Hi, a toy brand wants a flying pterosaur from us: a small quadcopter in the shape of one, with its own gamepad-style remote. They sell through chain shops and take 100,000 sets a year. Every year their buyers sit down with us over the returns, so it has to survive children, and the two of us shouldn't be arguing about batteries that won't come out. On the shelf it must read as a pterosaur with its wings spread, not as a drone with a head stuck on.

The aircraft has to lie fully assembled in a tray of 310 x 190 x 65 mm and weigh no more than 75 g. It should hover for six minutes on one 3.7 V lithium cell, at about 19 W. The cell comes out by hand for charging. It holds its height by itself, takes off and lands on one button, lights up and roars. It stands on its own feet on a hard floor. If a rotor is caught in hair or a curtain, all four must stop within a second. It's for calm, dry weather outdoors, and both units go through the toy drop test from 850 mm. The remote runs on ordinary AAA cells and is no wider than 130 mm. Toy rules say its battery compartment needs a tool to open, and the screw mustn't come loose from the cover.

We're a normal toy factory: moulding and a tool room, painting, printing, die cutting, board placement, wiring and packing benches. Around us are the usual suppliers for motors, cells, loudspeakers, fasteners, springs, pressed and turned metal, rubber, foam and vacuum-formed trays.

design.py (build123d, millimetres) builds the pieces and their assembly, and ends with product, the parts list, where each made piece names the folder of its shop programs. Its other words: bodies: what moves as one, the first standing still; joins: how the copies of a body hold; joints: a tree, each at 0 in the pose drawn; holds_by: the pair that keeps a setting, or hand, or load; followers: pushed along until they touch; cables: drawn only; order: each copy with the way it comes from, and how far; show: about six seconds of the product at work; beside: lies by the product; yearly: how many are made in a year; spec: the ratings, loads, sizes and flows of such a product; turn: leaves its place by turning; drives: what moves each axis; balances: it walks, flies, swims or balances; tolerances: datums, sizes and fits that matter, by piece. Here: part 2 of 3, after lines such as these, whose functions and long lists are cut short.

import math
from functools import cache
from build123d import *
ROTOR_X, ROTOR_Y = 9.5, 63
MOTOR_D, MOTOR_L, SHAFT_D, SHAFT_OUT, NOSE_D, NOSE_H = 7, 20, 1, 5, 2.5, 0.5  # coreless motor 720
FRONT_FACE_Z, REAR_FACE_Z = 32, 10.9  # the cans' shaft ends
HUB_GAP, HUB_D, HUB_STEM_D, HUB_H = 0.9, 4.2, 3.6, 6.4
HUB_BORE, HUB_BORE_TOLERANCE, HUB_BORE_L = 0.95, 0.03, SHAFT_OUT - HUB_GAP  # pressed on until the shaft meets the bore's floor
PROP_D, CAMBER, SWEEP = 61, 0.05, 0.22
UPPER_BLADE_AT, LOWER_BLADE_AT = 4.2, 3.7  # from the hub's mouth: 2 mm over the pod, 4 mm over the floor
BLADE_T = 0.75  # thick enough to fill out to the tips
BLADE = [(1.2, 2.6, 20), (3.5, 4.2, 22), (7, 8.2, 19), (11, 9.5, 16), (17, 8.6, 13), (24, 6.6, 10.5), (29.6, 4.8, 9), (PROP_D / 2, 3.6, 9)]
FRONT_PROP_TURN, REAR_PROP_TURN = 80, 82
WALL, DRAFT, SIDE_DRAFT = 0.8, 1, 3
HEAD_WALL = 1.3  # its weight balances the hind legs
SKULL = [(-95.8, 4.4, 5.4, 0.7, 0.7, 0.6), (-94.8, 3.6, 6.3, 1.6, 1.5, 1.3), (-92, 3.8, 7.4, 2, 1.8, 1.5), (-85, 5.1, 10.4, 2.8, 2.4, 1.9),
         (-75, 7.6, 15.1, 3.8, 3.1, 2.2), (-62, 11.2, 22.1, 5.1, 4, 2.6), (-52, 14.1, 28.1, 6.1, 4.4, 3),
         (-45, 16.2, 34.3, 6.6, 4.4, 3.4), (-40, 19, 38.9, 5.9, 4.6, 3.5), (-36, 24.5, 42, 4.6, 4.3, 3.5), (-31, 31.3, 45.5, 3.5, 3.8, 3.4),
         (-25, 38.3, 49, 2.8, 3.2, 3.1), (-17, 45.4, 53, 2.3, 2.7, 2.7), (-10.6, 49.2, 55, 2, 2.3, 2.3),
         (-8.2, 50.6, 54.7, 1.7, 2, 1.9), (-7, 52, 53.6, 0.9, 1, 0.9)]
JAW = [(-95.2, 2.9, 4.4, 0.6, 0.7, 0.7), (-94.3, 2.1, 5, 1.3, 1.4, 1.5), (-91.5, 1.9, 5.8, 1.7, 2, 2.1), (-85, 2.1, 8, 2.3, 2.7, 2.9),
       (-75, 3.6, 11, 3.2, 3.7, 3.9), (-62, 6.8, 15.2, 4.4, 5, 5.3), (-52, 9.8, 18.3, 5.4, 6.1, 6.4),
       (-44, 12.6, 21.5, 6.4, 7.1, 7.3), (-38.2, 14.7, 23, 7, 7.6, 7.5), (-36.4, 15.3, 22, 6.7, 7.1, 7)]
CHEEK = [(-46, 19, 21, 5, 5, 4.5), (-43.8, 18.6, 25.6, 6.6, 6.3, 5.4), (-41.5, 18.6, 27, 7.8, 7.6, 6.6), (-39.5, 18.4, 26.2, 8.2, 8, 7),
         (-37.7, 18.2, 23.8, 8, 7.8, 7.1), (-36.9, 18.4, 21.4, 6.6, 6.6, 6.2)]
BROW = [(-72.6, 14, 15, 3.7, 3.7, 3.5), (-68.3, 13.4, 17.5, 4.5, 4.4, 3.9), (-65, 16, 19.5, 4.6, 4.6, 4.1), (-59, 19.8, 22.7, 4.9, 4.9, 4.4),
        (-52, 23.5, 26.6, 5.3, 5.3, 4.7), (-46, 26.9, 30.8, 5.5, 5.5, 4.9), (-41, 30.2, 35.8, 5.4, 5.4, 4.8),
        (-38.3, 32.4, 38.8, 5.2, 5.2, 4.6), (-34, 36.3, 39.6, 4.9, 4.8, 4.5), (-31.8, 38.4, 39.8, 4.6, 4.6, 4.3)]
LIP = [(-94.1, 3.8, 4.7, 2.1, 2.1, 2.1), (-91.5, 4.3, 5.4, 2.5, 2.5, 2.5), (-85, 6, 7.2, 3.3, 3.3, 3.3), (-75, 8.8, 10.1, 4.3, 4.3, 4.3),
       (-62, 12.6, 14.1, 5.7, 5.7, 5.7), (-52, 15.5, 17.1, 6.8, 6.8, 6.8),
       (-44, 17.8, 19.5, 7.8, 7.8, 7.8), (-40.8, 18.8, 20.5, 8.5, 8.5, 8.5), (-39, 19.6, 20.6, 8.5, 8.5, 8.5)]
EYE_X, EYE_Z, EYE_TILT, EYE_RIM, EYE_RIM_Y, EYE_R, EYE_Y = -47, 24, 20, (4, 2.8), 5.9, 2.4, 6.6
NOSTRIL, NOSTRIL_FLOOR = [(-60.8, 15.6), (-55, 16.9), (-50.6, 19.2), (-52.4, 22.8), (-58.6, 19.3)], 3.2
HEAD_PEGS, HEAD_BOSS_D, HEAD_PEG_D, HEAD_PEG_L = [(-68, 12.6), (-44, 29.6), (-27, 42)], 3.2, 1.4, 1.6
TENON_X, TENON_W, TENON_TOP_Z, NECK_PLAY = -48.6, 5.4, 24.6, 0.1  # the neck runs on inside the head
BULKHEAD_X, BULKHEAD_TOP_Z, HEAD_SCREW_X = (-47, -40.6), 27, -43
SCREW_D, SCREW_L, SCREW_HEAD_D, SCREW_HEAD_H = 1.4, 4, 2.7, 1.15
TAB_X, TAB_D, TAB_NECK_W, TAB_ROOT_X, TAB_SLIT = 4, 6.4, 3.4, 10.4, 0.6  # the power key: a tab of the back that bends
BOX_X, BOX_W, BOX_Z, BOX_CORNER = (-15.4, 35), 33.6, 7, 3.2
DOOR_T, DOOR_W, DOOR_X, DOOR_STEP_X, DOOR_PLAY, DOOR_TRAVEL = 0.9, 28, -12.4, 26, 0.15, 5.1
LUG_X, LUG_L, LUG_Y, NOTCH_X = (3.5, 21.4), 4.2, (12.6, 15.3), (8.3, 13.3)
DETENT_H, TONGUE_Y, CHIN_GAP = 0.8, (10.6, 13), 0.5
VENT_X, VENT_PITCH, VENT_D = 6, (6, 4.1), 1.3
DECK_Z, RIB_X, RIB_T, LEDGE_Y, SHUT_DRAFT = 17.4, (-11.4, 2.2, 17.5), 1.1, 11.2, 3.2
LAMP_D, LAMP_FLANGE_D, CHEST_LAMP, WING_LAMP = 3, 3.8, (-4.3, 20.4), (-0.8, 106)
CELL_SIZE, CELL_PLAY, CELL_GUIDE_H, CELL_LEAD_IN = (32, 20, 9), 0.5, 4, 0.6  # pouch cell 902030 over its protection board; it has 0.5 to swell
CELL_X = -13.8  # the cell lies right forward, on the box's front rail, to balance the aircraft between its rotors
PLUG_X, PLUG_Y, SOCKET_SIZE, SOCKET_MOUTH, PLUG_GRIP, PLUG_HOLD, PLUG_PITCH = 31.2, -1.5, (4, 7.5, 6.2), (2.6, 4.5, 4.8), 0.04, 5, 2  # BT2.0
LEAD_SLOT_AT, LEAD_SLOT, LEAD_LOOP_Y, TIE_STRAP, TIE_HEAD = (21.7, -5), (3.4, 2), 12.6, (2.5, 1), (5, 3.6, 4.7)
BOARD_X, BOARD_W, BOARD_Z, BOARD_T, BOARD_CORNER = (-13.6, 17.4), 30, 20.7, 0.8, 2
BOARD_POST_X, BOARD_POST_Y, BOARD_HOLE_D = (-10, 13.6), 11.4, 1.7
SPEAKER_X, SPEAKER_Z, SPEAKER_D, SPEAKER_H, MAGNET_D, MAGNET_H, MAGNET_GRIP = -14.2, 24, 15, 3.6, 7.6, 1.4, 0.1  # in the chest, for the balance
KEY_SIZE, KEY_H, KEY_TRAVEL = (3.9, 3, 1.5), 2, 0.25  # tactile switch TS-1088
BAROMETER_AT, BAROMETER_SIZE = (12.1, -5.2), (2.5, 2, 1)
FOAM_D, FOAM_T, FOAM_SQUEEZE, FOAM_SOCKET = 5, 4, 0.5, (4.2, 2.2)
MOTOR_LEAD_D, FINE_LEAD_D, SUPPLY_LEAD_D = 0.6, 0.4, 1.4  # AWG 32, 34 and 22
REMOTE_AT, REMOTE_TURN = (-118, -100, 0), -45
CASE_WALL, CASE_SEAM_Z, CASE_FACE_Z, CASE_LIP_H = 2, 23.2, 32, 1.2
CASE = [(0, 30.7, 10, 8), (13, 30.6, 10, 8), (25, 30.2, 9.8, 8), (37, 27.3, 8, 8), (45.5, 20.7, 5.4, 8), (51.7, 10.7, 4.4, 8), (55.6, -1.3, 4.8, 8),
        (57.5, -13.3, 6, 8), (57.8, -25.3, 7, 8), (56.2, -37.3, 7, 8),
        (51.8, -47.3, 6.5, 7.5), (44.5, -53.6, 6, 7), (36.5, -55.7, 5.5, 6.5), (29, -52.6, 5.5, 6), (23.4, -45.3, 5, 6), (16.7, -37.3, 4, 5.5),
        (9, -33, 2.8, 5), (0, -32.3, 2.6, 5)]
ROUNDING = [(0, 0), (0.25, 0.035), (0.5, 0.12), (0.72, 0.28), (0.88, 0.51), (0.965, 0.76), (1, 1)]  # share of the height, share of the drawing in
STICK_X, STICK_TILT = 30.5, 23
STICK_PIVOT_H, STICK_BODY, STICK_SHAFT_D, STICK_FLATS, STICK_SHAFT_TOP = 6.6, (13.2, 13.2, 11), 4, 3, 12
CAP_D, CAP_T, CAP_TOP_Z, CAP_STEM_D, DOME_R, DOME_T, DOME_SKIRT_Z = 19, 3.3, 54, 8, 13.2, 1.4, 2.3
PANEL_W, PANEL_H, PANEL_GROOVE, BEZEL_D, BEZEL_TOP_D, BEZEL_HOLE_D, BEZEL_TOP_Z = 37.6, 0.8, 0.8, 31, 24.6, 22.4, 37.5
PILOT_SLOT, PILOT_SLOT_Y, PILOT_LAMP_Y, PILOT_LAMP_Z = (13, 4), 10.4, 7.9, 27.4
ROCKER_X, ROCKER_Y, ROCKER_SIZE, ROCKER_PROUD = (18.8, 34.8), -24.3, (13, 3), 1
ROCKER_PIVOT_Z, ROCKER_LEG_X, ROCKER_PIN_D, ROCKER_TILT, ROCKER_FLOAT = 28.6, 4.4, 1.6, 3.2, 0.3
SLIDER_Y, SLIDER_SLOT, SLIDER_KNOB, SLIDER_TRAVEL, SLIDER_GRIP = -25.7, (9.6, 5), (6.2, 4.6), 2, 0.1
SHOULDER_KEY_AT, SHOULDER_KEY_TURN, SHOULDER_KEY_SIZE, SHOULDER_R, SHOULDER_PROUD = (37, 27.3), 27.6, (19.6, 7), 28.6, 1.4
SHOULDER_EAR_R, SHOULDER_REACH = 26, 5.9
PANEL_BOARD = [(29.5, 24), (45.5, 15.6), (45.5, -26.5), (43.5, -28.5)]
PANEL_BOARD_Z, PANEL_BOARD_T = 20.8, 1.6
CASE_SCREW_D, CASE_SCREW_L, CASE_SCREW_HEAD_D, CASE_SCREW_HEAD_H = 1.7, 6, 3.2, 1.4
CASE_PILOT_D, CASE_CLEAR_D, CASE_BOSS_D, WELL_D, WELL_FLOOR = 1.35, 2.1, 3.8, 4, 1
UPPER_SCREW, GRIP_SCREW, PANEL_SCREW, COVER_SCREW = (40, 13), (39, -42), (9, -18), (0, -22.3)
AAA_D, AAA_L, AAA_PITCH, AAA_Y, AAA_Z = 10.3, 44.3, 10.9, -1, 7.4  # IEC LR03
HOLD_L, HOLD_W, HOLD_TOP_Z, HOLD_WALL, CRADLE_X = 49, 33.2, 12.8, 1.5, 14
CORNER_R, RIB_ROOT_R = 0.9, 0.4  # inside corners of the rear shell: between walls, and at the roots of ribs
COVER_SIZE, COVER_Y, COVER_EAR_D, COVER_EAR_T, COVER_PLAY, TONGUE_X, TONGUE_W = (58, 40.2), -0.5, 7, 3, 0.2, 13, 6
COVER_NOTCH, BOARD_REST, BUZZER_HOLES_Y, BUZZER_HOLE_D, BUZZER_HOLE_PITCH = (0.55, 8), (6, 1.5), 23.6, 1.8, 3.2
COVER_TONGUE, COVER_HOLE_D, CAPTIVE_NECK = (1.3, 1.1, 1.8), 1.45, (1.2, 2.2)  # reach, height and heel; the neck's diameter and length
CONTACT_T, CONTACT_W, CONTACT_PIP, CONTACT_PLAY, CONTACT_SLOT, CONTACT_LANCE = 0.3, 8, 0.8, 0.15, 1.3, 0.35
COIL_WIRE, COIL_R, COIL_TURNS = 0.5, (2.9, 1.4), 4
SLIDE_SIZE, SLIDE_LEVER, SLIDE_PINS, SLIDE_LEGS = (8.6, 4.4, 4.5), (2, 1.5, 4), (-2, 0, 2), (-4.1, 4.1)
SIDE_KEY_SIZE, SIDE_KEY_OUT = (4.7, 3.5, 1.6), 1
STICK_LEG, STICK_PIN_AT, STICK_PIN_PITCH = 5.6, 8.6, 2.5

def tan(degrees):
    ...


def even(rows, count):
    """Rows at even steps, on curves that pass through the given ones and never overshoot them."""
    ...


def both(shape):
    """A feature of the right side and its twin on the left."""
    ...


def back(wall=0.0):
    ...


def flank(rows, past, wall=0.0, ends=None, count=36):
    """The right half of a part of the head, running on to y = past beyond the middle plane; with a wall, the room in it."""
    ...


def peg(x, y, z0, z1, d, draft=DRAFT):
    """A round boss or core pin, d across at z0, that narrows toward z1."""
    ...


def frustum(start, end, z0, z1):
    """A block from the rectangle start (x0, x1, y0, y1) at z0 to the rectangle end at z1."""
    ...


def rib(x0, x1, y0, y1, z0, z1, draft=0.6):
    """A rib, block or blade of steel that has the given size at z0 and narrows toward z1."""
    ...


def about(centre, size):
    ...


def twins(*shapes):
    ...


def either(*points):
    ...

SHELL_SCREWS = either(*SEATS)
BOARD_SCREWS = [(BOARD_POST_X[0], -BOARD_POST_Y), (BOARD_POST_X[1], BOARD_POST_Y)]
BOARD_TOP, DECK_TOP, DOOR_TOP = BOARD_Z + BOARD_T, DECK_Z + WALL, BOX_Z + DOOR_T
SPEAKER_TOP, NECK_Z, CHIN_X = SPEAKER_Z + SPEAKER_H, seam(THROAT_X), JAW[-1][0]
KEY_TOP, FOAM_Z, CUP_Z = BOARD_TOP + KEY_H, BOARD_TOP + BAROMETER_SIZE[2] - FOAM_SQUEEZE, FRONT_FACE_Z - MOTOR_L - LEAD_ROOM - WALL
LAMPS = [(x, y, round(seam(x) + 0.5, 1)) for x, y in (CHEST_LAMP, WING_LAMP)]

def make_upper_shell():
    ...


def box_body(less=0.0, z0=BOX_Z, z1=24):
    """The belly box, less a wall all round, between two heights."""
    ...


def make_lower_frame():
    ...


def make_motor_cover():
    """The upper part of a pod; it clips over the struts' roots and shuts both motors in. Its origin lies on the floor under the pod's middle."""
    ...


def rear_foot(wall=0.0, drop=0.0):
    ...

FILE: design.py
def make_battery_door():
    with BuildPart() as door:
        add(box_body(0, BOX_Z, DOOR_TOP))
        with Locations((DOOR_STEP_X + DOOR_PLAY, 0, BOX_Z)):
            Box(60, 40, 4, align=(Align.MAX, Align.CENTER, Align.CENTER), mode=Mode.SUBTRACT)
        add(rib(DOOR_X + DOOR_PLAY, DOOR_STEP_X + 1, DOOR_PLAY - DOOR_W / 2, DOOR_W / 2 - DOOR_PLAY, DOOR_TOP, BOX_Z))
        add(rear_foot())
        with BuildSketch(Plane.XY) as grip:  # thumb grip on the foot's slope
            with Locations((23.4, 0), (24.8, 0)):
                Rectangle(0.7, 5)
            Polygon((26, -2), (28.4, 0), (26, 2), align=None)
        add(extrude(grip.sketch, amount=BOX_Z, mode=Mode.PRIVATE) & rear_foot(drop=0.4))
        add(rear_foot(DOOR_T), mode=Mode.SUBTRACT)
        add(twins(*[rib(x, x + LUG_L, *LUG_Y, DOOR_TOP, DOOR_TOP + WALL) for x in LUG_X], rib(DOOR_X - 1.5, DOOR_X + 1.6, *TONGUE_Y, DOOR_TOP, DOOR_TOP + WALL)))  # lugs and tongues
        catch = BOX_X[1] - WALL - 0.3
        # Detents just inside the box's rear wall, 45 degrees to shut and 50 to open. The door's end springs between lugs and ledges: about 8 N
        crest = (catch - 1.4, catch - DETENT_H / tan(50))
        add(both(frustum((crest[0] - DETENT_H, catch, 8.4, 11.6), (*crest, 8.6, 11.4), DOOR_TOP, DOOR_TOP + DETENT_H)))
        with Locations((VENT_X, 0, DOOR_TOP)):
            with GridLocations(*VENT_PITCH, 5, 5):
                Hole(VENT_D / 2, DOOR_T + 0.1)
    return door.part


# ================================================================ head
def across(x, z, y0, y1, d, draft=DRAFT):
    """A boss or pin of the head, d across at y0, that narrows toward y1."""
    return peg(0, 0, y0, y1, d, draft).moved(Location((x, 0, z), (-90, 0, 0)))


def nostril(y0, y1, grow=0.0):
    with BuildPart() as prism:
        with BuildSketch(Plane.XZ.offset(-y0)) as shape:
            Polygon(*NOSTRIL, align=None)
            fillet(shape.vertices(), 0.5)
            if grow:
                offset(amount=grow)
        extrude(amount=y1 - y0, dir=(0, 1, 0))
    return prism.part


def head_wall(x0, x1, z0, z1):
    """A wall of the head from its middle plane to its side."""
    return rib(x0, x1, -z1, -z0, 0, 9, -0.6).moved(Location((0, 0, 0), (-90, 0, 0))) + rib(x0, x1, -4, 0, z0, z1, 0)


def mortise():
    """Two bulkheads with windows for the tenon, and a shelf between them, on which the head's screw draws it down"""
    (front, rear), thick, under = BULKHEAD_X, HEAD_WALL / 2 - 0.05, NECK_Z - HEAD_WALL
    with BuildPart() as walls:
        add([head_wall(x - thick, x + thick, under, BULKHEAD_TOP_Z) for x in BULKHEAD_X])
        add(rib(front - 2, rear + 2, -5, TENON_W / 2 + NECK_PLAY, NECK_Z - 0.5, TENON_TOP_Z + NECK_PLAY, SIDE_DRAFT), mode=Mode.SUBTRACT)
        add(head_wall(front - thick, rear + thick, under + 0.03, NECK_Z - 0.03))
    return walls.part


def driver_way():
    """The hole under the jaw through which the head's screw goes in"""
    return peg(HEAD_SCREW_X, 0, NECK_Z - 7, NECK_Z - HEAD_WALL - 0.3, CASE_SCREW_HEAD_D + 0.6, 0)


@cache
def head_room():
    with BuildPart() as room:
        add([flank(SKULL, -2.6, HEAD_WALL, (-80, -13), 48), flank(JAW, -3.2, HEAD_WALL, (-78, -37.2))])
        add(nostril(NOSTRIL_FLOOR - HEAD_WALL, 9, HEAD_WALL), mode=Mode.SUBTRACT)
        add([across(x, z, -4, 9, HEAD_BOSS_D - 0.1, -DRAFT) for x, z in HEAD_PEGS], mode=Mode.SUBTRACT)
        add(mortise(), mode=Mode.SUBTRACT)
    return room.part


def neck_socket(play=NECK_PLAY):
    return back(-play) & rib(-50, -25, -10, 10, NECK_Z - play, 40, 0)


@cache
def head_half():
    """The right half of the head, without pegs or sockets."""
    with BuildPart() as head:
        add([flank(SKULL, -2, count=48), flank(JAW, -1.6)])
        add(flank(CHEEK, -1.2, count=14))
        add(flank(BROW, -0.8))
        add(flank(LIP, -0.4))
        with BuildSketch(Plane.XZ.offset(-2)):  # the eye in its rim
            with Locations((EYE_X, EYE_Z)):
                Ellipse(EYE_RIM[0] + 0.7, EYE_RIM[1] + 0.7, rotation=EYE_TILT)
        with BuildSketch(Plane.XZ.offset(-EYE_RIM_Y)):
            with Locations((EYE_X, EYE_Z)):
                Ellipse(EYE_RIM[0] - 0.3, EYE_RIM[1] - 0.3, rotation=EYE_TILT)
        loft()
        with Locations(Location((EYE_X, EYE_Y - EYE_R, EYE_Z), (0, 90, 0))):
            Sphere(EYE_R)
        add(nostril(NOSTRIL_FLOOR, 9), mode=Mode.SUBTRACT)
        add(head_room(), mode=Mode.SUBTRACT)
        add(neck_socket(), mode=Mode.SUBTRACT)
        add([driver_way(), peg(HEAD_SCREW_X, 0, NECK_Z - 2, NECK_Z + 0.5, CASE_CLEAR_D, 0)], mode=Mode.SUBTRACT)
        split(bisect_by=Plane.XZ, keep=Keep.BOTTOM)
    return head.part


def make_right_head():
    with BuildPart() as head:
        add(head_half())
        add([across(x, z, -0.1, HEAD_PEG_L + 0.3, HEAD_PEG_D + 0.08) for x, z in HEAD_PEGS], mode=Mode.SUBTRACT)
    return head.part


def make_left_head():
    with BuildPart() as head:
        add(head_half())
        add([across(x, z, 0.1, -HEAD_PEG_L, HEAD_PEG_D, 3) for x, z in HEAD_PEGS])
        mirror(about=Plane.XZ, mode=Mode.REPLACE)
    return head.part


# ================================================================ propellers
def camber_line(radius, chord, pitch, hand, stations):
    """Points at the stations' lifts off the blade's middle surface; the high, leading edge of a right-hand blade on +x lies at +y."""
    c, s, way = math.cos(math.radians(pitch)), math.sin(math.radians(pitch)), hand * math.copysign(1, radius)
    flat = [(u * chord - SWEEP * max(chord - HUB_D, 0), CAMBER * (0.5 - 4 * u * u) * chord + lift) for u, lift in stations]
    return [(radius, way * (u * c - w * s), u * s + w * c) for u, w in flat]


def propeller(hand, hanging):
    """Two blades round z = 0 on a hub that opens downward, or upward if it hangs under its motor. hand 1 turns anticlockwise seen from above."""
    (up, blade_at), t = (-1, LOWER_BLADE_AT) if hanging else (1, UPPER_BLADE_AT), BLADE_T / 2
    sections = []
    for radius, chord, pitch in even(BLADE, 16):
        nose = 0.5 - 0.8 * t / chord
        stations = [(-0.5, 0), (-0.5, t), (-nose, t), (-0.2, t), (0.2, t), (nose, t), (0.5, t), (0.5, 0)]
        faces = [Edge.make_bspline(camber_line(radius, chord, pitch, hand, [(u, side * lift) for u, lift in stations]),
                                   [0] * 4 + [0.2, 0.4, 0.6, 0.8] + [1] * 4, 3) for side in (1, -1)]
        sections.append(Wire(faces))
    blade = Solid.make_loft(sections)
    mouth, top, r, stem = -blade_at * up, (HUB_H - blade_at) * up, HUB_D / 2, HUB_STEM_D / 2
    with BuildPart() as prop:
        with BuildSketch(Plane.XZ):
            with BuildLine():
                Polyline((r - 0.06, top - 1.1 * up), (r, 0), (r - 0.04, -1.4 * up), (stem, -1.8 * up), (stem - 0.08, mouth), (0, mouth), (0, top), (0.4, top),
                         (0.65, top - 0.2 * up), (0.9, top), (r - 1.1, top))
                TangentArc((r - 1.1, top), (r - 0.06, top - 1.1 * up), tangent=(1, 0))
            make_face()
        revolve(axis=Axis.Z)
        add([blade, blade.rotate(Axis.Z, 180)])
        add([peg(0, 0, mouth, mouth + HUB_BORE_L * up, HUB_BORE, 0), peg(0, 0, mouth, mouth + 0.3 * up, HUB_BORE + 0.5, 40)], mode=Mode.SUBTRACT)
    return prop.part


def make_upper_propeller_a():
    return propeller(-1, False)


def make_upper_propeller_b():
    return propeller(1, False)


def make_lower_propeller_a():
    return propeller(-1, True)


def make_lower_propeller_b():
    return propeller(1, True)


# ================================================================ boards and bought parts of the aircraft
UP = (Align.CENTER, Align.CENTER, Align.MIN)
DOWN = (Align.CENTER, Align.CENTER, Align.MAX)
AFT = (Align.CENTER, Align.MIN, Align.CENTER)


def make_flight_board():
    with BuildPart() as board:
        with BuildSketch() as plan:
            with Locations((sum(BOARD_X) / 2, 0)):
                Rectangle(BOARD_X[1] - BOARD_X[0], BOARD_W)
            chamfer(plan.vertices(), BOARD_CORNER)
            with Locations(*BOARD_SCREWS):
                Circle(BOARD_HOLE_D / 2, mode=Mode.SUBTRACT)
        extrude(amount=BOARD_T)
    return board.part


def make_barometer():
    with BuildPart() as sensor:
        Box(*BAROMETER_SIZE, align=UP)
        with Locations((0.6, 0.4, BAROMETER_SIZE[2])):
            Hole(0.15, 0.3)
    return sensor.part


def make_foam_pad():
    """Dry open-cell foam, without adhesive: it keeps draught and light off the pressure sensor and lets its port breathe."""
    with BuildPart() as foam:
        Cylinder(FOAM_D / 2, FOAM_T, align=UP)
    return foam.part


def make_motor_can():
    with BuildPart() as can:
        Cylinder(MOTOR_D / 2, MOTOR_L, align=DOWN)
        fillet(can.edges().group_by(Axis.Z)[-1], 0.4)
        Cylinder(NOSE_D / 2, NOSE_H, align=UP)
        with Locations((0, 0, -MOTOR_L)):
            Cylinder(MOTOR_D / 2 - 0.5, 0.8, mode=Mode.SUBTRACT)  # the brush cap lies inside the rolled rim
        with Locations((0, 0, NOSE_H)):
            Hole(SHAFT_D / 2 + 0.03, MOTOR_L - 1.5)
    return can.part


def make_motor_shaft():
    with BuildPart() as shaft:
        with Locations((0, 0, SHAFT_OUT)):
            Cylinder(SHAFT_D / 2, SHAFT_OUT + MOTOR_L - 3, align=DOWN)
        chamfer(shaft.edges().group_by(Axis.Z)[-1], 0.1)
    return shaft.part


def make_screw(d=SCREW_D, length=SCREW_L, head_d=SCREW_HEAD_D, head_h=SCREW_HEAD_H):
    with BuildPart() as screw:
        with BuildSketch(Plane.XZ):
            Polygon((0, -length), (0.15, -length), (d / 2, 0.8 * d - length), (d / 2, 0), (head_d / 2, 0), (head_d / 2, 0.58 * head_h), (0.35 * head_d, head_h),
                    (0, head_h), align=None)
        revolve(axis=Axis.Z)
        with BuildSketch(Plane.XY.offset(head_h)):
            Rectangle(0.55 * head_d, 0.14 * head_d)
            Rectangle(0.14 * head_d, 0.55 * head_d)
        extrude(amount=-0.55 * head_h, mode=Mode.SUBTRACT)
    return screw.part


def make_captive_screw():
    """Its thread cuts through the cover's narrow hole once; then its neck turns freely there, and it can't fall out."""
    with BuildPart() as screw:
        add(make_screw(CASE_SCREW_D, CASE_SCREW_L, CASE_SCREW_HEAD_D, CASE_SCREW_HEAD_H))
        with BuildSketch():
            Circle(CASE_SCREW_D)
            Circle(CAPTIVE_NECK[0] / 2, mode=Mode.SUBTRACT)
        extrude(amount=-CAPTIVE_NECK[1], mode=Mode.SUBTRACT)
    return screw.part


def make_lamp():
    """A 3 mm lamp, its flange on z = 0 and its leads cut short."""
    with BuildPart() as lamp:
        Cylinder(LAMP_D / 2, 5.2, align=UP)
        fillet(lamp.edges().group_by(Axis.Z)[-1], 1.4)
        Cylinder(LAMP_FLANGE_D / 2, 1, align=UP)
        with Locations((1.27, 0), (-1.27, 0)):
            Box(0.5, 0.5, 0.6, align=DOWN)
    return lamp.part


def make_cell():
    with BuildPart() as cell:
        Box(*CELL_SIZE, align=(Align.MIN, Align.CENTER, Align.MIN))
        fillet(cell.edges().filter_by(Axis.X), 1.6)
    return cell.part


def make_socket():
    """Two round 1 mm contacts (BT2.0), keyed; the mouth looks to -y."""
    with BuildPart() as socket:
        Box(*SOCKET_SIZE, align=AFT)
        Box(*SOCKET_MOUTH, align=AFT, mode=Mode.SUBTRACT)
        with Locations((0.8, 0)):
            Box(1.6, SOCKET_MOUTH[1], 1.4, align=AFT, mode=Mode.SUBTRACT)
    return socket.part


def make_plug():
    with BuildPart() as plug:
        Box(*SOCKET_MOUTH[:2], SOCKET_MOUTH[2] + PLUG_GRIP, align=AFT)
        with Locations((0.7, 0)):
            Box(1.6, SOCKET_MOUTH[1], 1.3, align=AFT)
        with Locations((0, -PLUG_HOLD)):
            Box(SOCKET_SIZE[0], PLUG_HOLD, SOCKET_SIZE[2] - 0.2, align=AFT)
    return plug.part


def make_lead_tie():
    """A cable tie drawn tight round both battery leads; it stands on the deck and takes the pull on them."""
    (wide, thick), (long, high, over) = TIE_STRAP, TIE_HEAD
    bundle = (2 * SUPPLY_LEAD_D + 0.1, SUPPLY_LEAD_D)
    with BuildPart() as tie:
        with BuildSketch(Plane.XY.offset(over / 2)):
            SlotOverall(bundle[0] + 2 * thick, bundle[1] + 2 * thick)
            SlotOverall(*bundle, mode=Mode.SUBTRACT)
        extrude(amount=wide / 2, both=True)
        with Locations((0, -bundle[1] / 2 - high / 2)):
            Box(long, high, over, align=UP)
    return tie.part


def make_speaker():
    """The cone looks down from z = 0."""
    r, back_z = SPEAKER_D / 2, SPEAKER_H - MAGNET_H
    with BuildPart() as speaker:
        with BuildSketch(Plane.XZ):
            Polygon((0, 0.5), (2.6, 1), (r - 1.2, 0.4), (r - 1.2, 0), (r, 0), (r, 1.5), (r - 1.4, back_z), (MAGNET_D / 2, back_z),
                    (MAGNET_D / 2, SPEAKER_H), (0, SPEAKER_H), align=None)
        revolve(axis=Axis.Z)
    return speaker.part


def make_key_body():
    with BuildPart() as body:
        Box(*KEY_SIZE, align=UP)
        Box(KEY_SIZE[0] + 1.1, 1.2, 0.2, align=UP)
        with Locations((0, 0, KEY_SIZE[2])):
            Hole(0.95, 0.5 + KEY_TRAVEL)
    return body.part


def make_key_plunger():
    with BuildPart() as plunger:
        with Locations((0, 0, KEY_H)):
            Cylinder(0.9, 1, align=DOWN)
    return plunger.part


# ================================================================ remote
PANEL_BOARD_TOP, CASE_ROOF_Z, PANEL_Z = PANEL_BOARD_Z + PANEL_BOARD_T, CASE_FACE_Z - CASE_WALL, CASE_FACE_Z + PANEL_H
STICK_Z, COVER_EDGE = PANEL_BOARD_TOP + STICK_PIVOT_H, COVER_Y + COVER_SIZE[1] / 2


def pair(*points):
    return [(side * x, y) for x, y in points for side in (-1, 1)]


STICKS, ROCKERS = pair((STICK_X, 0)), sorted(pair(*[(x, ROCKER_Y) for x in ROCKER_X]))
TRIM_KEYS = [(x + side * ROCKER_LEG_X, y) for x, y in ROCKERS for side in (-1, 1)]
SHOULDERS = [Location((side * SHOULDER_KEY_AT[0], SHOULDER_KEY_AT[1], CASE_SEAM_Z), -side * SHOULDER_KEY_TURN) for side in (-1, 1)]
SIDE_KEYS = [at * Location((0, -SHOULDER_REACH - SIDE_KEY_OUT - SIDE_KEY_SIZE[1] / 2, PANEL_BOARD_TOP - CASE_SEAM_Z)) for at in SHOULDERS]
STICK_LEGS = [(x * STICK_LEG, y * STICK_LEG) for x in (-1, 1) for y in (-1, 1)]

STICK_PINS = [*[(STICK_PIN_AT, k * STICK_PIN_PITCH) for k in (-1, 0, 1)], *[(k * STICK_PIN_PITCH, -STICK_PIN_AT) for k in (-1, 0, 1)]]
LAMP_LEADS = pair((1.27, PILOT_LAMP_Y))
AAA_ROWS = [AAA_Y + k * AAA_PITCH for k in (-1, 0, 1)]


def case_line(z, wall=0.0, share=0.0, column=2):
    """The case's outline at the height z: a wall inside the rim, and a share of the way on to the edge of the face (column 2) or back (3)."""
    rows = CASE + [(-x, *rest) for x, *rest in CASE[-2:0:-1]]
    points = []
    for before, row, after in zip(rows[-1:] + rows, rows, rows[1:] + rows[:1]):
        inward = Vector(after[1] - before[1], before[0] - after[0]).normalized()
        points.append(Vector(*row[:2], z) + inward * (wall + share * (row[column] - wall)))
    n = len(points)
    slopes = [(points[(k + 1) % n] - points[k - 1]) * 0.51 for k in range(n)]
    cuts = [1, 6, 11, 16, n - 16, n - 11, n - 6, n - 1, n + 1]
    return Wire([Edge.make_spline([points[k % n] for k in range(a, b + 1)], [slopes[a], slopes[b % n]], parameters=list(range(b - a + 1)), scale=False)
                 for a, b in zip(cuts, cuts[1:])])


@cache
def case_half(end, wall=0.0):
    """The case from the seam to its face or back at the height end; with a wall, the room in it, which runs on past the seam."""
    way, column = (1, 2) if end > CASE_SEAM_Z else (-1, 3)
    high = abs(end - CASE_SEAM_Z) - wall
    past = [(-2 / high, -0.24 / high)] if wall else []
    return Solid.make_loft([case_line(CASE_SEAM_Z + way * high * up, wall, share, column) for up, share in past + ROUNDING])


def case_lip(play=0.0):
    """What the rear shell's lip fills, or with play the front shell's rebate."""
    inside = CASE_WALL / 2 + 0.05 - play
    return Solid.make_loft([case_line(CASE_SEAM_Z - 0.5, inside), case_line(CASE_SEAM_Z + CASE_LIP_H + 2 * play, inside + 0.04)], ruled=True)


def stadium(x, y, size, z0, z1, draft=DRAFT, turn=0):
    """A bar with round ends, of the given size at z0, that narrows toward z1."""
    with BuildPart() as bar:
        with BuildSketch(Plane((x, y, z0))):
            SlotOverall(*size, rotation=turn)
        extrude(amount=z1 - z0, taper=draft)
    return bar.part


def shoulder_prism(grow=0.0, y0=-6, y1=3, draft=0.0):
    """The section of a shoulder button, along the way it is pressed."""
    with BuildPart() as prism:
        with BuildSketch(Plane.XZ.offset(-y0)):
            RectangleRounded(SHOULDER_KEY_SIZE[0] + 2 * grow, SHOULDER_KEY_SIZE[1] + 2 * grow, 2 + grow)
        extrude(amount=y0 - y1, taper=draft)
    return prism.part


def shoulder_windows(play=0.2):
    return [shoulder_prism(play).moved(at) for at in SHOULDERS]


@cache
def rocker_bearing():
    """A fork under the face, in which one of a rocker's pins lies."""
    r = ROCKER_PIN_D / 2 + 0.1
    with BuildPart() as fork:
        add(rib(-2.1, 2.1, ROCKER_SIZE[1] / 2 + 0.3, ROCKER_SIZE[1] / 2 + 1.5, CASE_ROOF_Z + 0.2 - ROCKER_PIVOT_Z, -1))
        with BuildSketch(Plane.XZ):
            with Locations((0, ROCKER_FLOAT - 1.1)):  # the pin floats, so that the fork never holds a key down
                SlotCenterToCenter(2, 2 * r, rotation=90)
        extrude(amount=-5, mode=Mode.SUBTRACT)
    return fork.part


@cache
def make_front_shell():
    panel = (2 * STICK_X + PANEL_W, PANEL_W)
    bosses = [(*at, PANEL_BOARD_TOP) for at in pair(UPPER_SCREW, PANEL_SCREW)] + [(*at, PANEL_BOARD_Z) for at in pair(GRIP_SCREW)]
    with BuildPart() as shell:
        add(case_half(CASE_FACE_Z))
        add(stadium(0, 0, [v + 2 * PANEL_GROOVE for v in panel], CASE_FACE_Z + 0.1, CASE_FACE_Z - 0.4, 10), mode=Mode.SUBTRACT)
        add(stadium(0, 0, panel, CASE_FACE_Z - 0.5, PANEL_Z, 15))
        add([Solid.make_cone(BEZEL_D / 2, BEZEL_TOP_D / 2, BEZEL_TOP_Z - PANEL_Z, Plane((x, y, PANEL_Z))) for x, y in STICKS])
        add(case_half(CASE_FACE_Z, CASE_WALL), mode=Mode.SUBTRACT)
        add([case_lip(0.1), stadium(0, 0, [v - 2 * CASE_WALL for v in panel], CASE_ROOF_Z - 0.1, CASE_ROOF_Z + PANEL_H, 15)], mode=Mode.SUBTRACT)
        add([peg(x, y, CASE_ROOF_Z + 1.2, z, CASE_BOSS_D + 0.2, 0.7) for x, y, z in bosses])
        add(Compound([rocker_bearing().moved(Location((x, y, ROCKER_PIVOT_Z), turn)) for x, y in ROCKERS for turn in (0, 180)]))
        with Locations(*[(x, y, STICK_Z) for x, y in STICKS]):
            Sphere(DOME_R + 0.5, arc_size1=0, align=UP, mode=Mode.SUBTRACT)
        add([*[peg(x, y, STICK_Z, BEZEL_TOP_Z + 1, BEZEL_HOLE_D, 0) for x, y in STICKS], *shoulder_windows(),
             *[peg(x, y, z, z + CASE_SCREW_L, CASE_PILOT_D, 0) for x, y, z in bosses],
             *[stadium(x, y, (ROCKER_SIZE[0] + 0.9, ROCKER_SIZE[1] + 0.5), CASE_ROOF_Z - 0.1, CASE_FACE_Z + 1, 0) for x, y in ROCKERS],
             stadium(0, SLIDER_Y, SLIDER_SLOT, CASE_ROOF_Z - 0.1, CASE_FACE_Z + 1, 0),
             stadium(0, PILOT_SLOT_Y, PILOT_SLOT, PANEL_Z, PANEL_Z - 0.6, 10, 90), peg(0, PILOT_LAMP_Y, CASE_ROOF_Z, PANEL_Z, LAMP_D + 0.2, 0)],
            mode=Mode.SUBTRACT)
    return shell.part


def cover_plate(grow=0.0, z0=0.0, z1=0.0):
    """The battery cover with its thicker ear, grown all round, from z0 to z1 over its inner face."""
    with BuildPart() as plate:
        with BuildSketch(Plane((0, COVER_Y, z0))):
            RectangleRounded(COVER_SIZE[0] + 2 * grow, COVER_SIZE[1] + 2 * grow, 2 + grow)
        extrude(amount=CASE_WALL + z1 - z0)
        add(peg(*COVER_SCREW, z0, COVER_EAR_T + z1, COVER_EAR_D + 2 * grow, 0))
    return plate.part


def cell_hold(grow=0.0, z0=1.0):
    """The room for the three cells, with round corners, grown all round."""
    with BuildPart() as hold:
        add(rib(*about((0, AAA_Y), (HOLD_L + 2 * grow, HOLD_W + 2 * grow)), z0, HOLD_TOP_Z + grow))
        fillet(hold.edges() - hold.edges().group_by(Axis.Z)[0], CORNER_R + grow)
    return hold.part


def footed(shape, z, radius=CORNER_R):
    """A wall, well or rib with a fillet round its foot, on a patch of the floor that it stands on at the height z."""
    box = shape.bounding_box()
    with BuildPart() as body:
        add([shape, rib(box.min.X - 2 * radius, box.max.X + 2 * radius, box.min.Y - 2 * radius, box.max.Y + 2 * radius, z, z - 0.5, 0)])
        floor, = body.faces().filter_by(Axis.Z).filter_by_position(Axis.Z, z - 0.1, z + 0.1)
        fillet(floor.inner_wires().edges(), radius)
    return body.part


def wells(grow=0.0, z0=-1.0):
    """The wells in which the case's screws sit, grown all round."""
    return [peg(x, y, PANEL_BOARD_Z - WELL_FLOOR * (1 - grow / HOLD_WALL), z0, WELL_D + 2 * grow, -0.6) for x, y in pair(UPPER_SCREW, GRIP_SCREW)]


def tongue_windows(z0=CASE_WALL):
    """The cover's tongues lie in these, on the back's inner face."""
    return [rib(*about((x, COVER_EDGE + COVER_PLAY), (TONGUE_W + 0.6, 5)), z0, CASE_WALL + 3, 0) for x in (-TONGUE_X, TONGUE_X)]


def cradle(x):
    with BuildPart() as ribs:
        add(rib(x - 0.6, x + 0.6, AAA_Y - HOLD_W / 2 - 0.5, AAA_Y + HOLD_W / 2 + 0.5, HOLD_TOP_Z + 0.1, AAA_Z + 2.4))
        with Locations(*[(x, y, AAA_Z) for y in AAA_ROWS]):
            Cylinder(AAA_D / 2 + 0.3, 3, rotation=(0, 90, 0), mode=Mode.SUBTRACT)
    return ribs.part


@cache
def make_rear_shell():
    end, half = HOLD_L / 2 + HOLD_WALL, CONTACT_W / 2 + CONTACT_PLAY
    berths = [(side, AAA_Y + side * y0 - side * half, AAA_Y + side * y1 + side * half) for side in (-1, 1) for y0, y1 in ((-AAA_PITCH, 0), (AAA_PITCH, AAA_PITCH))]
    with BuildPart() as room:
        add(case_half(0, CASE_WALL))
        add([footed(cover_plate(HOLD_WALL + COVER_PLAY, 1, HOLD_WALL), CASE_WALL), footed(cell_hold(HOLD_WALL), CASE_WALL + HOLD_WALL),
             peg(*COVER_SCREW, 1, COVER_EAR_T + CASE_SCREW_L + 0.7, CASE_BOSS_D + 0.2)], mode=Mode.SUBTRACT)
        add([footed(well, CASE_WALL) for well in wells(HOLD_WALL)], mode=Mode.SUBTRACT)
    with BuildPart() as shell:
        add([case_half(0), case_lip()])
        add(room.part, mode=Mode.SUBTRACT)
        add([cover_plate(COVER_PLAY, -1), footed(cell_hold(), CASE_WALL, HOLD_WALL), *wells(), *shoulder_windows(), *tongue_windows()], mode=Mode.SUBTRACT)
        add(rib(*about((COVER_SIZE[0] / 2 + COVER_PLAY, COVER_Y), (2 * COVER_NOTCH[0], COVER_NOTCH[1])), -1, CASE_WALL, 0),
            mode=Mode.SUBTRACT)  # room for a fingernail and for the vestige of the cover's gate
        add([cradle(-CRADLE_X), cradle(CRADLE_X)])
        add([footed(rib(*about(at, size), CASE_WALL - 0.1, PANEL_BOARD_Z - 0.15, 0.55), CASE_WALL, RIB_ROOT_R) for at in pair((ROCKER_X[1], ROCKER_Y))
             for size in (BOARD_REST, BOARD_REST[::-1])])  # crosses back the board under the outer rockers
        add([rib(side * x, side * (end + CONTACT_SLOT), y0, y1, 1, CASE_WALL + high, 0) for side, y0, y1 in berths
             for x, high in ((HOLD_L / 2 - 1, 0.6), (end - 0.05, 4))], mode=Mode.SUBTRACT)  # each contact clips over an end wall, in a slot of its own
        add([rib(*about((side * (HOLD_L / 2 - 0.4), AAA_Y + side * AAA_PITCH / 2), (2, AAA_PITCH - 2 * half - 0.8)), HOLD_TOP_Z + 0.1, CASE_WALL + 1)
             for side in (-1, 1)])  # ribs keep the contacts apart
        add([peg(*COVER_SCREW, COVER_EAR_T, COVER_EAR_T + CASE_SCREW_L - WELL_FLOOR + 0.6, CASE_PILOT_D, 0),
             *[peg(k * BUZZER_HOLE_PITCH, BUZZER_HOLES_Y, -1, 6, BUZZER_HOLE_D, 0) for k in range(-2, 3)],  # sound holes
             *[peg(x, y, 10, CASE_SEAM_Z, CASE_CLEAR_D, 0) for x, y in pair(UPPER_SCREW, GRIP_SCREW)]], mode=Mode.SUBTRACT)
    return shell.part


def make_battery_cover():
    (reach, high, heel), w = COVER_TONGUE, TONGUE_W / 2
    with BuildPart() as cover:
        add(cover_plate())
        add([frustum((x - w, x + w, COVER_EDGE - heel, COVER_EDGE + reach), (x - w + 0.02, x + w - 0.02, COVER_EDGE - 0.2, COVER_EDGE + reach - 0.02),
                     CASE_WALL, CASE_WALL + high) for x in (-TONGUE_X, TONGUE_X)])  # their sloping heels pass the hold's wall from 12 degrees on
        with BuildPart():  # they hold the cells in their cradles
            add([rib(*about((x, AAA_Y), (1.2, HOLD_W - 2)), CASE_WALL, CASE_WALL + 1.4) for x in (-CRADLE_X, CRADLE_X)])
            with Locations(*[(0, y, AAA_Z) for y in AAA_ROWS]):
                Cylinder(AAA_D / 2, AAA_L, rotation=(0, 90, 0), mode=Mode.SUBTRACT)
        with Locations(Location(COVER_SCREW, (180, 0, 0))):
            CounterBoreHole(COVER_HOLE_D / 2, WELL_D / 2, COVER_EAR_T - WELL_FLOOR)
    return cover.part


def make_stick_cap():
    """Its origin is the stick's pivot."""
    top, r, stem, boss, inner = CAP_TOP_Z - STICK_Z, CAP_D / 2, CAP_STEM_D / 2, STICK_SHAFT_D / 2 + 1.2, DOME_R - DOME_T
    on = lambda radius, x: (x, math.sqrt(radius ** 2 - x ** 2))
    skirt = lambda radius: on(radius, DOME_SKIRT_Z)[::-1]
    with BuildPart() as cap:
        with BuildSketch(Plane.XZ):
            with BuildLine():
                RadiusArc((0, top - 0.6), (r - 1.8, top), -44)
                Polyline((r - 1.8, top), (r - 1, top), (r, top - 1), (r, top - CAP_T + 0.8), (r - 0.8, top - CAP_T + 0.2), (stem, top - CAP_T),
                         on(DOME_R, stem))
                RadiusArc(on(DOME_R, stem), skirt(DOME_R), DOME_R)
                Line(skirt(DOME_R), skirt(inner))
                RadiusArc(skirt(inner), on(inner, boss), -inner)
                Polyline(on(inner, boss), (boss - 0.1, 7), (0, 7), (0, top - 0.6))
            make_face()
        revolve(axis=Axis.Z)
        with BuildSketch(Plane.XY.offset(STICK_SHAFT_TOP)):  # it presses onto the stick's flatted shaft
            Circle(STICK_SHAFT_D / 2 - 0.03)
            Rectangle(STICK_SHAFT_D, STICK_FLATS - 0.06, mode=Mode.INTERSECT)
        extrude(amount=-6, mode=Mode.SUBTRACT)
        add(peg(0, 0, STICK_SHAFT_TOP, top - 2.6, STICK_FLATS - 0.3), mode=Mode.SUBTRACT)
    return cap.part


def make_rocker():
    """Its origin is its pivot; the middle leg stands on the board, the outer ones on two switches."""
    top, key, board = (z - ROCKER_PIVOT_Z for z in (CASE_FACE_Z + ROCKER_PROUD, PANEL_BOARD_TOP + KEY_H, PANEL_BOARD_TOP + 0.05))
    with BuildPart() as rocker:
        add(stadium(0, 0, ROCKER_SIZE, -1.2, top, 0))
        fillet(rocker.edges().group_by(Axis.Z)[-1], 0.4)
        add([stadium(x, 0, (3, 1), top, top + 0.3, 20) for x in (-ROCKER_LEG_X, ROCKER_LEG_X)])
        with BuildSketch(Plane.XZ):
            for x, foot in ((-ROCKER_LEG_X, key), (0, board), (ROCKER_LEG_X, key)):
                with Locations((x, foot / 2)):
                    SlotOverall(-foot, 1.4, rotation=90)
        extrude(amount=ROCKER_SIZE[1] / 2 - 0.4, both=True)
        Cylinder(ROCKER_PIN_D / 2, ROCKER_SIZE[1] + 3, rotation=(90, 0, 0))
    return rocker.part


def drum(radius):
    """A cylinder that follows the case's rim at a shoulder button."""
    return Solid.make_cylinder(radius, 40, Plane((0, -SHOULDER_R, -20), x_dir=(0, -1, 0)))


def make_shoulder_button():
    """Its origin lies on the case's rim, y points outward."""
    face, flange = SHOULDER_R + SHOULDER_PROUD, SHOULDER_EAR_R
    with BuildPart() as button:
        add(shoulder_prism(draft=0.6) & drum(face))
        add(rib(*about((0, 0), (SHOULDER_KEY_SIZE[0] + 2.6, 16)), -0.3, 1.5, 0) & drum(flange))  # ears behind the wall, clear of the board
        add([drum(flange - 1), shoulder_prism(-1.2, draft=DRAFT) & drum(face - 1.5)], mode=Mode.SUBTRACT)
        add(rib(-1.5, 1.5, -0.65, 0.65, SHOULDER_PROUD - 1, -SHOULDER_REACH).moved(Location((0, 0, 0), (-90, 0, 0))))  # it presses the key
    return button.part


def make_power_slider():
    """Its origin lies on the board, under the lever."""
    plate, top = CASE_ROOF_Z - 0.15 - PANEL_BOARD_TOP, CASE_FACE_Z + ROCKER_PROUD - PANEL_BOARD_TOP
    with BuildPart() as slider:
        add([stadium(0, 0, (SLIDER_SLOT[0] + SLIDER_TRAVEL + 1, SLIDER_SLOT[1] + 1), plate, plate - 1), stadium(0, 0, SLIDER_KNOB, plate, top),
             rib(-2.2, 2.2, -2.1, 2.1, plate - 1, SLIDE_SIZE[2] + 0.3)])
        add([stadium(x, 0, (SLIDER_KNOB[1] - 1.4, 0.9), top, top + 0.3, 20, 90) for x in (-1.4, 0, 1.4)])
        seat, mouth = about((0, 0), (SLIDE_LEVER[0] - SLIDER_GRIP, SLIDE_LEVER[1] + 0.6)), SLIDE_SIZE[2] + 0.3
        add([rib(*seat, 0, SLIDE_SIZE[2] + SLIDE_LEVER[2], 0), frustum([v + math.copysign(0.3, v) for v in seat], seat, mouth, mouth + 0.4)],
            mode=Mode.SUBTRACT)  # it is pressed onto the lever's ends, and can shift across them to find its slot
    return slider.part


def make_remote_board():
    with BuildPart() as board:
        with BuildSketch():
            Polygon(*PANEL_BOARD[::-1], *[(-x, y) for x, y in PANEL_BOARD], align=None)
            for d, holes in ((CASE_CLEAR_D, pair(UPPER_SCREW, PANEL_SCREW)),
                             (1.5, [(x + u, y + v) for x, y in STICKS for u, v in STICK_LEGS] + [(x, SLIDER_Y) for x in SLIDE_LEGS]),
                             (1, [(x + u, y + v) for x, y in STICKS for u, v in STICK_PINS] + [(x, SLIDER_Y) for x in SLIDE_PINS] + LAMP_LEADS)):
                with Locations(*holes):
                    Circle(d / 2, mode=Mode.SUBTRACT)
        extrude(amount=PANEL_BOARD_T)
    return board.part


# ================================================================ bought parts of the remote
def make_stick_body():
    half = STICK_BODY[0] / 2
    with BuildPart() as body:
        Box(*STICK_BODY, align=UP)
        with Locations(Location((half + 1.5, 0, 0.6)), Location((0, -half - 1.5, 0.6), 90)):  # the two potentiometers
            Box(3, 9, STICK_BODY[2] - 1, align=UP)
        with Locations(*[(x, y, 0.6) for x, y in STICK_LEGS]):
            Box(1, 0.6, 3.6, align=DOWN)
        with Locations(*[(x, y, 0.6) for x, y in STICK_PINS]):
            Box(0.5, 0.5, 3.6, align=DOWN)
        with Locations((0, 0, STICK_PIVOT_H)):
            Sphere(3.6, mode=Mode.SUBTRACT)
        add(peg(0, 0, STICK_PIVOT_H, STICK_BODY[2] + 1, STICK_SHAFT_D + 0.4, -STICK_TILT), mode=Mode.SUBTRACT)
    return body.part


def make_stick_lever():
    with BuildPart() as lever:
        Sphere(3.5)
        with BuildSketch():
            Circle(STICK_SHAFT_D / 2)
            Rectangle(STICK_SHAFT_D, STICK_FLATS, mode=Mode.INTERSECT)
        extrude(amount=STICK_SHAFT_TOP)
    return lever.part


def make_slide_switch_body():
    with BuildPart() as body:
        Box(SLIDE_SIZE[0] - 0.4, SLIDE_SIZE[1] - 0.4, SLIDE_SIZE[2], align=UP)
        with Locations((0, 0, 0.8)):
            Box(*SLIDE_SIZE[:2], SLIDE_SIZE[2] - 0.8, align=UP)  # steel frame folded round the base
        with Locations((0, 0, SLIDE_SIZE[2])):
            Box(SLIDE_LEVER[0] + SLIDER_TRAVEL + 0.2, SLIDE_LEVER[1] + 0.2, 2, mode=Mode.SUBTRACT)
        with Locations(*[(x, 0) for x in SLIDE_PINS]):
            Box(0.6, 0.4, 3.2, align=DOWN)
        with Locations(*[(x, 0, 1) for x in SLIDE_LEGS]):
            Box(0.3, 1.1, 4, align=DOWN)
    return body.part


def make_slide_switch_lever():
    with BuildPart() as lever:
        with Locations((-SLIDER_TRAVEL / 2, 0, SLIDE_SIZE[2] - 0.95)):
            Box(*SLIDE_LEVER[:2], SLIDE_LEVER[2] + 0.95, align=UP)
    return lever.part


def make_side_key_body():
    with BuildPart() as body:
        Box(*SIDE_KEY_SIZE, align=UP)
        with Locations((0, -0.85), (0, 0.85)):
            Box(SIDE_KEY_SIZE[0] + 1.7, 0.6, 0.2, align=UP)
        with Locations((0, SIDE_KEY_SIZE[1] / 2 - 0.8 - KEY_TRAVEL, SIDE_KEY_SIZE[2] / 2)):
            Box(2.7, 2, 1, align=AFT, mode=Mode.SUBTRACT)
    return body.part


def make_side_key_plunger():
    with BuildPart() as plunger:
        with Locations((0, SIDE_KEY_SIZE[1] / 2 - 0.8, SIDE_KEY_SIZE[2] / 2)):
            Box(2.6, SIDE_KEY_OUT + 0.8, 0.9, align=AFT)
    return plunger.part


def make_pilot_lamp():
    with BuildPart() as lamp:
        add(make_lamp())
        with Locations(*[(x, 0) for x, y in LAMP_LEADS]):
            Box(0.5, 0.5, PILOT_LAMP_Z - PANEL_BOARD_Z + 1, align=DOWN)
    return lamp.part


def make_aaa_cell():
    with BuildPart() as cell:
        Cylinder(AAA_D / 2, AAA_L - 1.2, align=UP)
        chamfer(cell.edges().filter_by(GeomType.CIRCLE), 0.4)
        Cylinder(1.85, AAA_L, align=UP)
    return cell.part


def coil(high):
    """A conical spring as fitted, its wide end on z = 0."""
    with BuildPart() as spring:
        with BuildLine():
            wire = Helix(high / COIL_TURNS, high, COIL_R[0], cone_angle=-math.degrees(math.atan2(COIL_R[0] - COIL_R[1], high)))
        with BuildSketch(Plane(wire @ 0, z_dir=wire % 0)) as section:
            Circle(COIL_WIRE / 2)
        sweep(section.sketch, wire, is_frenet=True)
    return spring.part


def contact(pips=(), springs=(), tail=False):
    """A plate that clips over the end wall at x < 0, with pips for the cells' plus poles and conical springs for their minus poles at the given y."""
    t, places, low = CONTACT_T, [*pips, *springs], CASE_WALL + 0.6
    back, reach = 0.2 - HOLD_WALL, HOLD_L - AAA_L - t - CONTACT_PIP + 0.1
    with BuildPart() as plate:
        with BuildSketch(Plane.XZ.offset(-(min(places) + max(places)) / 2)):
            Polygon((t, low - t), (t + 0.1, HOLD_TOP_Z - 1), (0.1, HOLD_TOP_Z - 1), (0, low), (-HOLD_WALL, low), (back, AAA_Z), (back - t, AAA_Z),
                    (-HOLD_WALL - t, low - t), align=None)
        extrude(amount=(max(places) - min(places) + CONTACT_W) / 2, both=True)
        tip, ledge = -HOLD_WALL - CONTACT_SLOT - CONTACT_LANCE, CASE_WALL + HOLD_WALL + 0.1
        for y in (min(places) - CONTACT_W / 3, max(places) + CONTACT_W / 3):  # lances spring out over the edge of the slot
            with BuildSketch(Plane.XZ.offset(-y)):
                Polygon((back, AAA_Z), (back - t, AAA_Z), (tip, ledge), (tip + t, ledge), align=None)
            extrude(amount=0.8, both=True)
        for y in pips:
            add(Solid.make_cone(2.2, 1.4, CONTACT_PIP + 0.1, Plane((t - 0.1, y, AAA_Z), z_dir=(1, 0, 0))))
        for y in springs:
            add(coil(reach - t - COIL_WIRE / 2).moved(Location((t, y, AAA_Z), (0, 90, 0))))
        if tail:
            with BuildSketch(Plane.XZ.offset(-places[0])):
                Polygon((back, AAA_Z), (back - 0.7, AAA_Z + 5), (back - 0.7 - t, AAA_Z + 5), (back - t, AAA_Z), align=None)
            extrude(amount=1.2, both=True)
    return plate.part


def make_left_bridge():
    return contact(pips=[0], springs=[AAA_PITCH])


def make_right_bridge():
    return contact(pips=[AAA_PITCH], springs=[0])


def make_plus_contact():
    return contact(pips=[0], tail=True)


def make_minus_contact():
    return contact(springs=[0], tail=True)


# ================================================================ the product
ROTORS = [("front left", -1, -1), ("front right", -1, 1), ("rear left", 1, -1), ("rear right", 1, 1)]
MOTOR_AT = [Location((way * ROTOR_X, side * ROTOR_Y, FRONT_FACE_Z if way < 0 else REAR_FACE_Z), (0 if way < 0 else 180, 0, 0)) for name, way, side in ROTORS]
PROP_AT = [*[Location((-ROTOR_X, side * ROTOR_Y, FRONT_FACE_Z + HUB_GAP + UPPER_BLADE_AT), FRONT_PROP_TURN) for side in (-1, 1)],
           *[Location((ROTOR_X, side * ROTOR_Y, REAR_FACE_Z - HUB_GAP - LOWER_BLADE_AT), REAR_PROP_TURN) for side in (-1, 1)]]
# Hands A and B lie on the two diagonals, so that their torques cancel.
PROPS = ["Upper propeller A-1", "Upper propeller B-1", "Lower propeller B-1", "Lower propeller A-1"]
PLUG_AT = Location((PLUG_X, PLUG_Y, DECK_Z - SOCKET_SIZE[2] / 2))
REMOTE = Location(REMOTE_AT, REMOTE_TURN)


def on_remote(points, z, *turn):
    return [REMOTE * Location((x, y, z), turn or (0, 0, 0)) for x, y in points]


KEYS_AT = [Location((TAB_X, 0, BOARD_TOP)), *on_remote(TRIM_KEYS, PANEL_BOARD_TOP, 0, 0, 90)]
LEVER_AT, = on_remote([(-SLIDER_TRAVEL / 2, SLIDER_Y)], PANEL_BOARD_TOP)
AAA_PLUS_X = HOLD_L / 2 - CONTACT_T - CONTACT_PIP
AAA_AT = [REMOTE * Location((way * (AAA_PLUS_X - AAA_L), y, AAA_Z), (0, way * 90, 0)) for y, way in zip(AAA_ROWS, (1, -1, 1))]
LEFT_END, RIGHT_END = (on_remote([(side * HOLD_L / 2, y) for y in AAA_ROWS], 0, 0, 0, 90 + side * 90) for side in (-1, 1))

if __name__ == "__main__":
    can, shaft, screw, lamp, key_body, key_plunger = make_motor_can(), make_motor_shaft(), make_screw(), make_lamp(), make_key_body(), make_key_plunger()
    case_screw = make_screw(CASE_SCREW_D, CASE_SCREW_L, CASE_SCREW_HEAD_D, CASE_SCREW_HEAD_H)
    assembly = Compound(children=[
        Location() * make_lower_frame(),  # Lower frame-1
        Location() * make_upper_shell(),  # Upper shell-1
        Location() * make_right_head(),  # Right head-1
        Location() * make_left_head(),  # Left head-1
        Location() * make_battery_door(),  # Battery door-1
        *[Location((0, side * ROTOR_Y, 0)) * make_motor_cover() for side in (-1, 1)],  # Motor cover
        *[at * can for at in MOTOR_AT],  # Motor can
        *[at * shaft for at in MOTOR_AT],  # Motor shaft
        PROP_AT[0] * make_upper_propeller_a(),  # Upper propeller A-1
        PROP_AT[1] * make_upper_propeller_b(),  # Upper propeller B-1
        PROP_AT[2] * make_lower_propeller_b(),  # Lower propeller B-1
        PROP_AT[3] * make_lower_propeller_a(),  # Lower propeller A-1
        Location((0, 0, BOARD_Z)) * make_flight_board(),  # Flight board-1
        Location((*BAROMETER_AT, BOARD_TOP)) * make_barometer(),  # Barometer-1
        Location((*BAROMETER_AT, FOAM_Z)) * make_foam_pad(),  # Foam pad-1
        *[at * key_body for at in KEYS_AT],  # Key switch body
        *[at * key_plunger for at in KEYS_AT],  # Key switch plunger
        Location((SPEAKER_X, 0, SPEAKER_Z)) * make_speaker(),  # Speaker-1
        *[Location((x, y, z + 1), (180, 0, 0)) * lamp for x, y, z in either(LAMPS[0])],  # Red lamp
        *[Location((x, y, z + 1), (180, 0, 0)) * lamp for x, y, z in either(LAMPS[1])],  # Blue lamp
        Location((CELL_X, 0, DOOR_TOP)) * make_cell(),  # Flight cell-1
        PLUG_AT * make_socket(),  # Battery socket-1
        PLUG_AT * make_plug(),  # Battery plug-1
        Location((*LEAD_SLOT_AT, DECK_TOP)) * make_lead_tie(),  # Lead tie-1
        *[Location(at, (180, 0, 0)) * screw for at in SHELL_SCREWS],  # Shell screw
        *[Location((x, y, BOARD_TOP)) * screw for x, y in BOARD_SCREWS],  # Board screw
        Location((HEAD_SCREW_X, 0, NECK_Z - HEAD_WALL), (180, 0, 0)) * case_screw,  # Head screw-1
        REMOTE * make_front_shell(),  # Front shell-1
        REMOTE * make_rear_shell(),  # Rear shell-1
        REMOTE * make_battery_cover(),  # Battery cover-1
        REMOTE * Location((0, 0, PANEL_BOARD_Z)) * make_remote_board(),  # Remote board-1
        *[at * make_stick_body() for at in on_remote(STICKS, PANEL_BOARD_TOP)],  # Stick body
        *[at * make_stick_lever() for at in on_remote(STICKS, STICK_Z)],  # Stick lever
        *[at * make_stick_cap() for at in on_remote(STICKS, STICK_Z)],  # Stick cap
        *[at * make_rocker() for at in on_remote(ROCKERS, ROCKER_PIVOT_Z)],  # Rocker
        *[REMOTE * at * make_shoulder_button() for at in SHOULDERS],  # Shoulder button
        *[REMOTE * at * make_side_key_body() for at in SIDE_KEYS],  # Side switch body
        *[REMOTE * at * make_side_key_plunger() for at in SIDE_KEYS],  # Side switch plunger
        REMOTE * Location((0, SLIDER_Y, PANEL_BOARD_TOP)) * make_slide_switch_body(),  # Slide switch body-1
        REMOTE * Location((0, SLIDER_Y, PANEL_BOARD_TOP)) * make_slide_switch_lever(),  # Slide switch lever-1
        LEVER_AT * make_power_slider(),  # Power slider-1
        REMOTE * Location((0, PILOT_LAMP_Y, PILOT_LAMP_Z)) * make_pilot_lamp(),  # Pilot lamp-1
        *[at * make_aaa_cell() for at in AAA_AT],  # AAA cell
        LEFT_END[0] * make_minus_contact(),  # Minus contact-1
        RIGHT_END[1] * make_right_bridge(),  # Right bridge-1
        LEFT_END[1] * make_left_bridge(),  # Left bridge-1
        RIGHT_END[2] * make_plus_contact(),  # Plus contact-1
        *[at * case_screw for at in on_remote(pair(UPPER_SCREW, GRIP_SCREW), PANEL_BOARD_Z - WELL_FLOOR, 180, 0, 0)],  # Case screw
        *[at * case_screw for at in on_remote(pair(PANEL_SCREW), PANEL_BOARD_Z, 180, 0, 0)],  # Panel screw
        REMOTE * Location((*COVER_SCREW, COVER_EAR_T - WELL_FLOOR), (180, 0, 0)) * make_captive_screw(),  # Cover screw-1
    ])


def copies(name, first, last):
    return [f"{name}-{k}" for k in range(first, last + 1)]


def moulded(folder, material, finish):
    return {"folder": folder, "material": material, "finish": finish}


def place(x, y, z):
    """A point of the remote."""
    return [round(v, 3) for v in (REMOTE * Location((x, y, z))).position]


def heading(degrees, length=1):
    """A level direction of the remote, turned from its x axis."""
    return [round(v, 4) for v in Vector(length, 0).rotate(Axis.Z, REMOTE_TURN + degrees)]


def lead(d, colour, *corners):
    """An insulated wire along straight runs, bent round each corner."""
    points = [Vector(corner) for corner in corners]
    runs = [(b - a).normalized() for a, b in zip(points, points[1:])]
    way = [(points[0], runs[0])]
    for corner, before, after in zip(points[1:], runs, runs[1:]):
        reach = max(3.2 * d * tan(before.get_angle(after) / 2), 0.5)
        way += [(corner - before * reach, before), (corner + after * reach, after)]
    way.append((points[-1], runs[-1]))
    return {"d": d, "finish": f"{colour} plastic", "through": [["frame", [round(v, 2) for v in at], [round(v, 3) for v in along]] for at, along in way]}
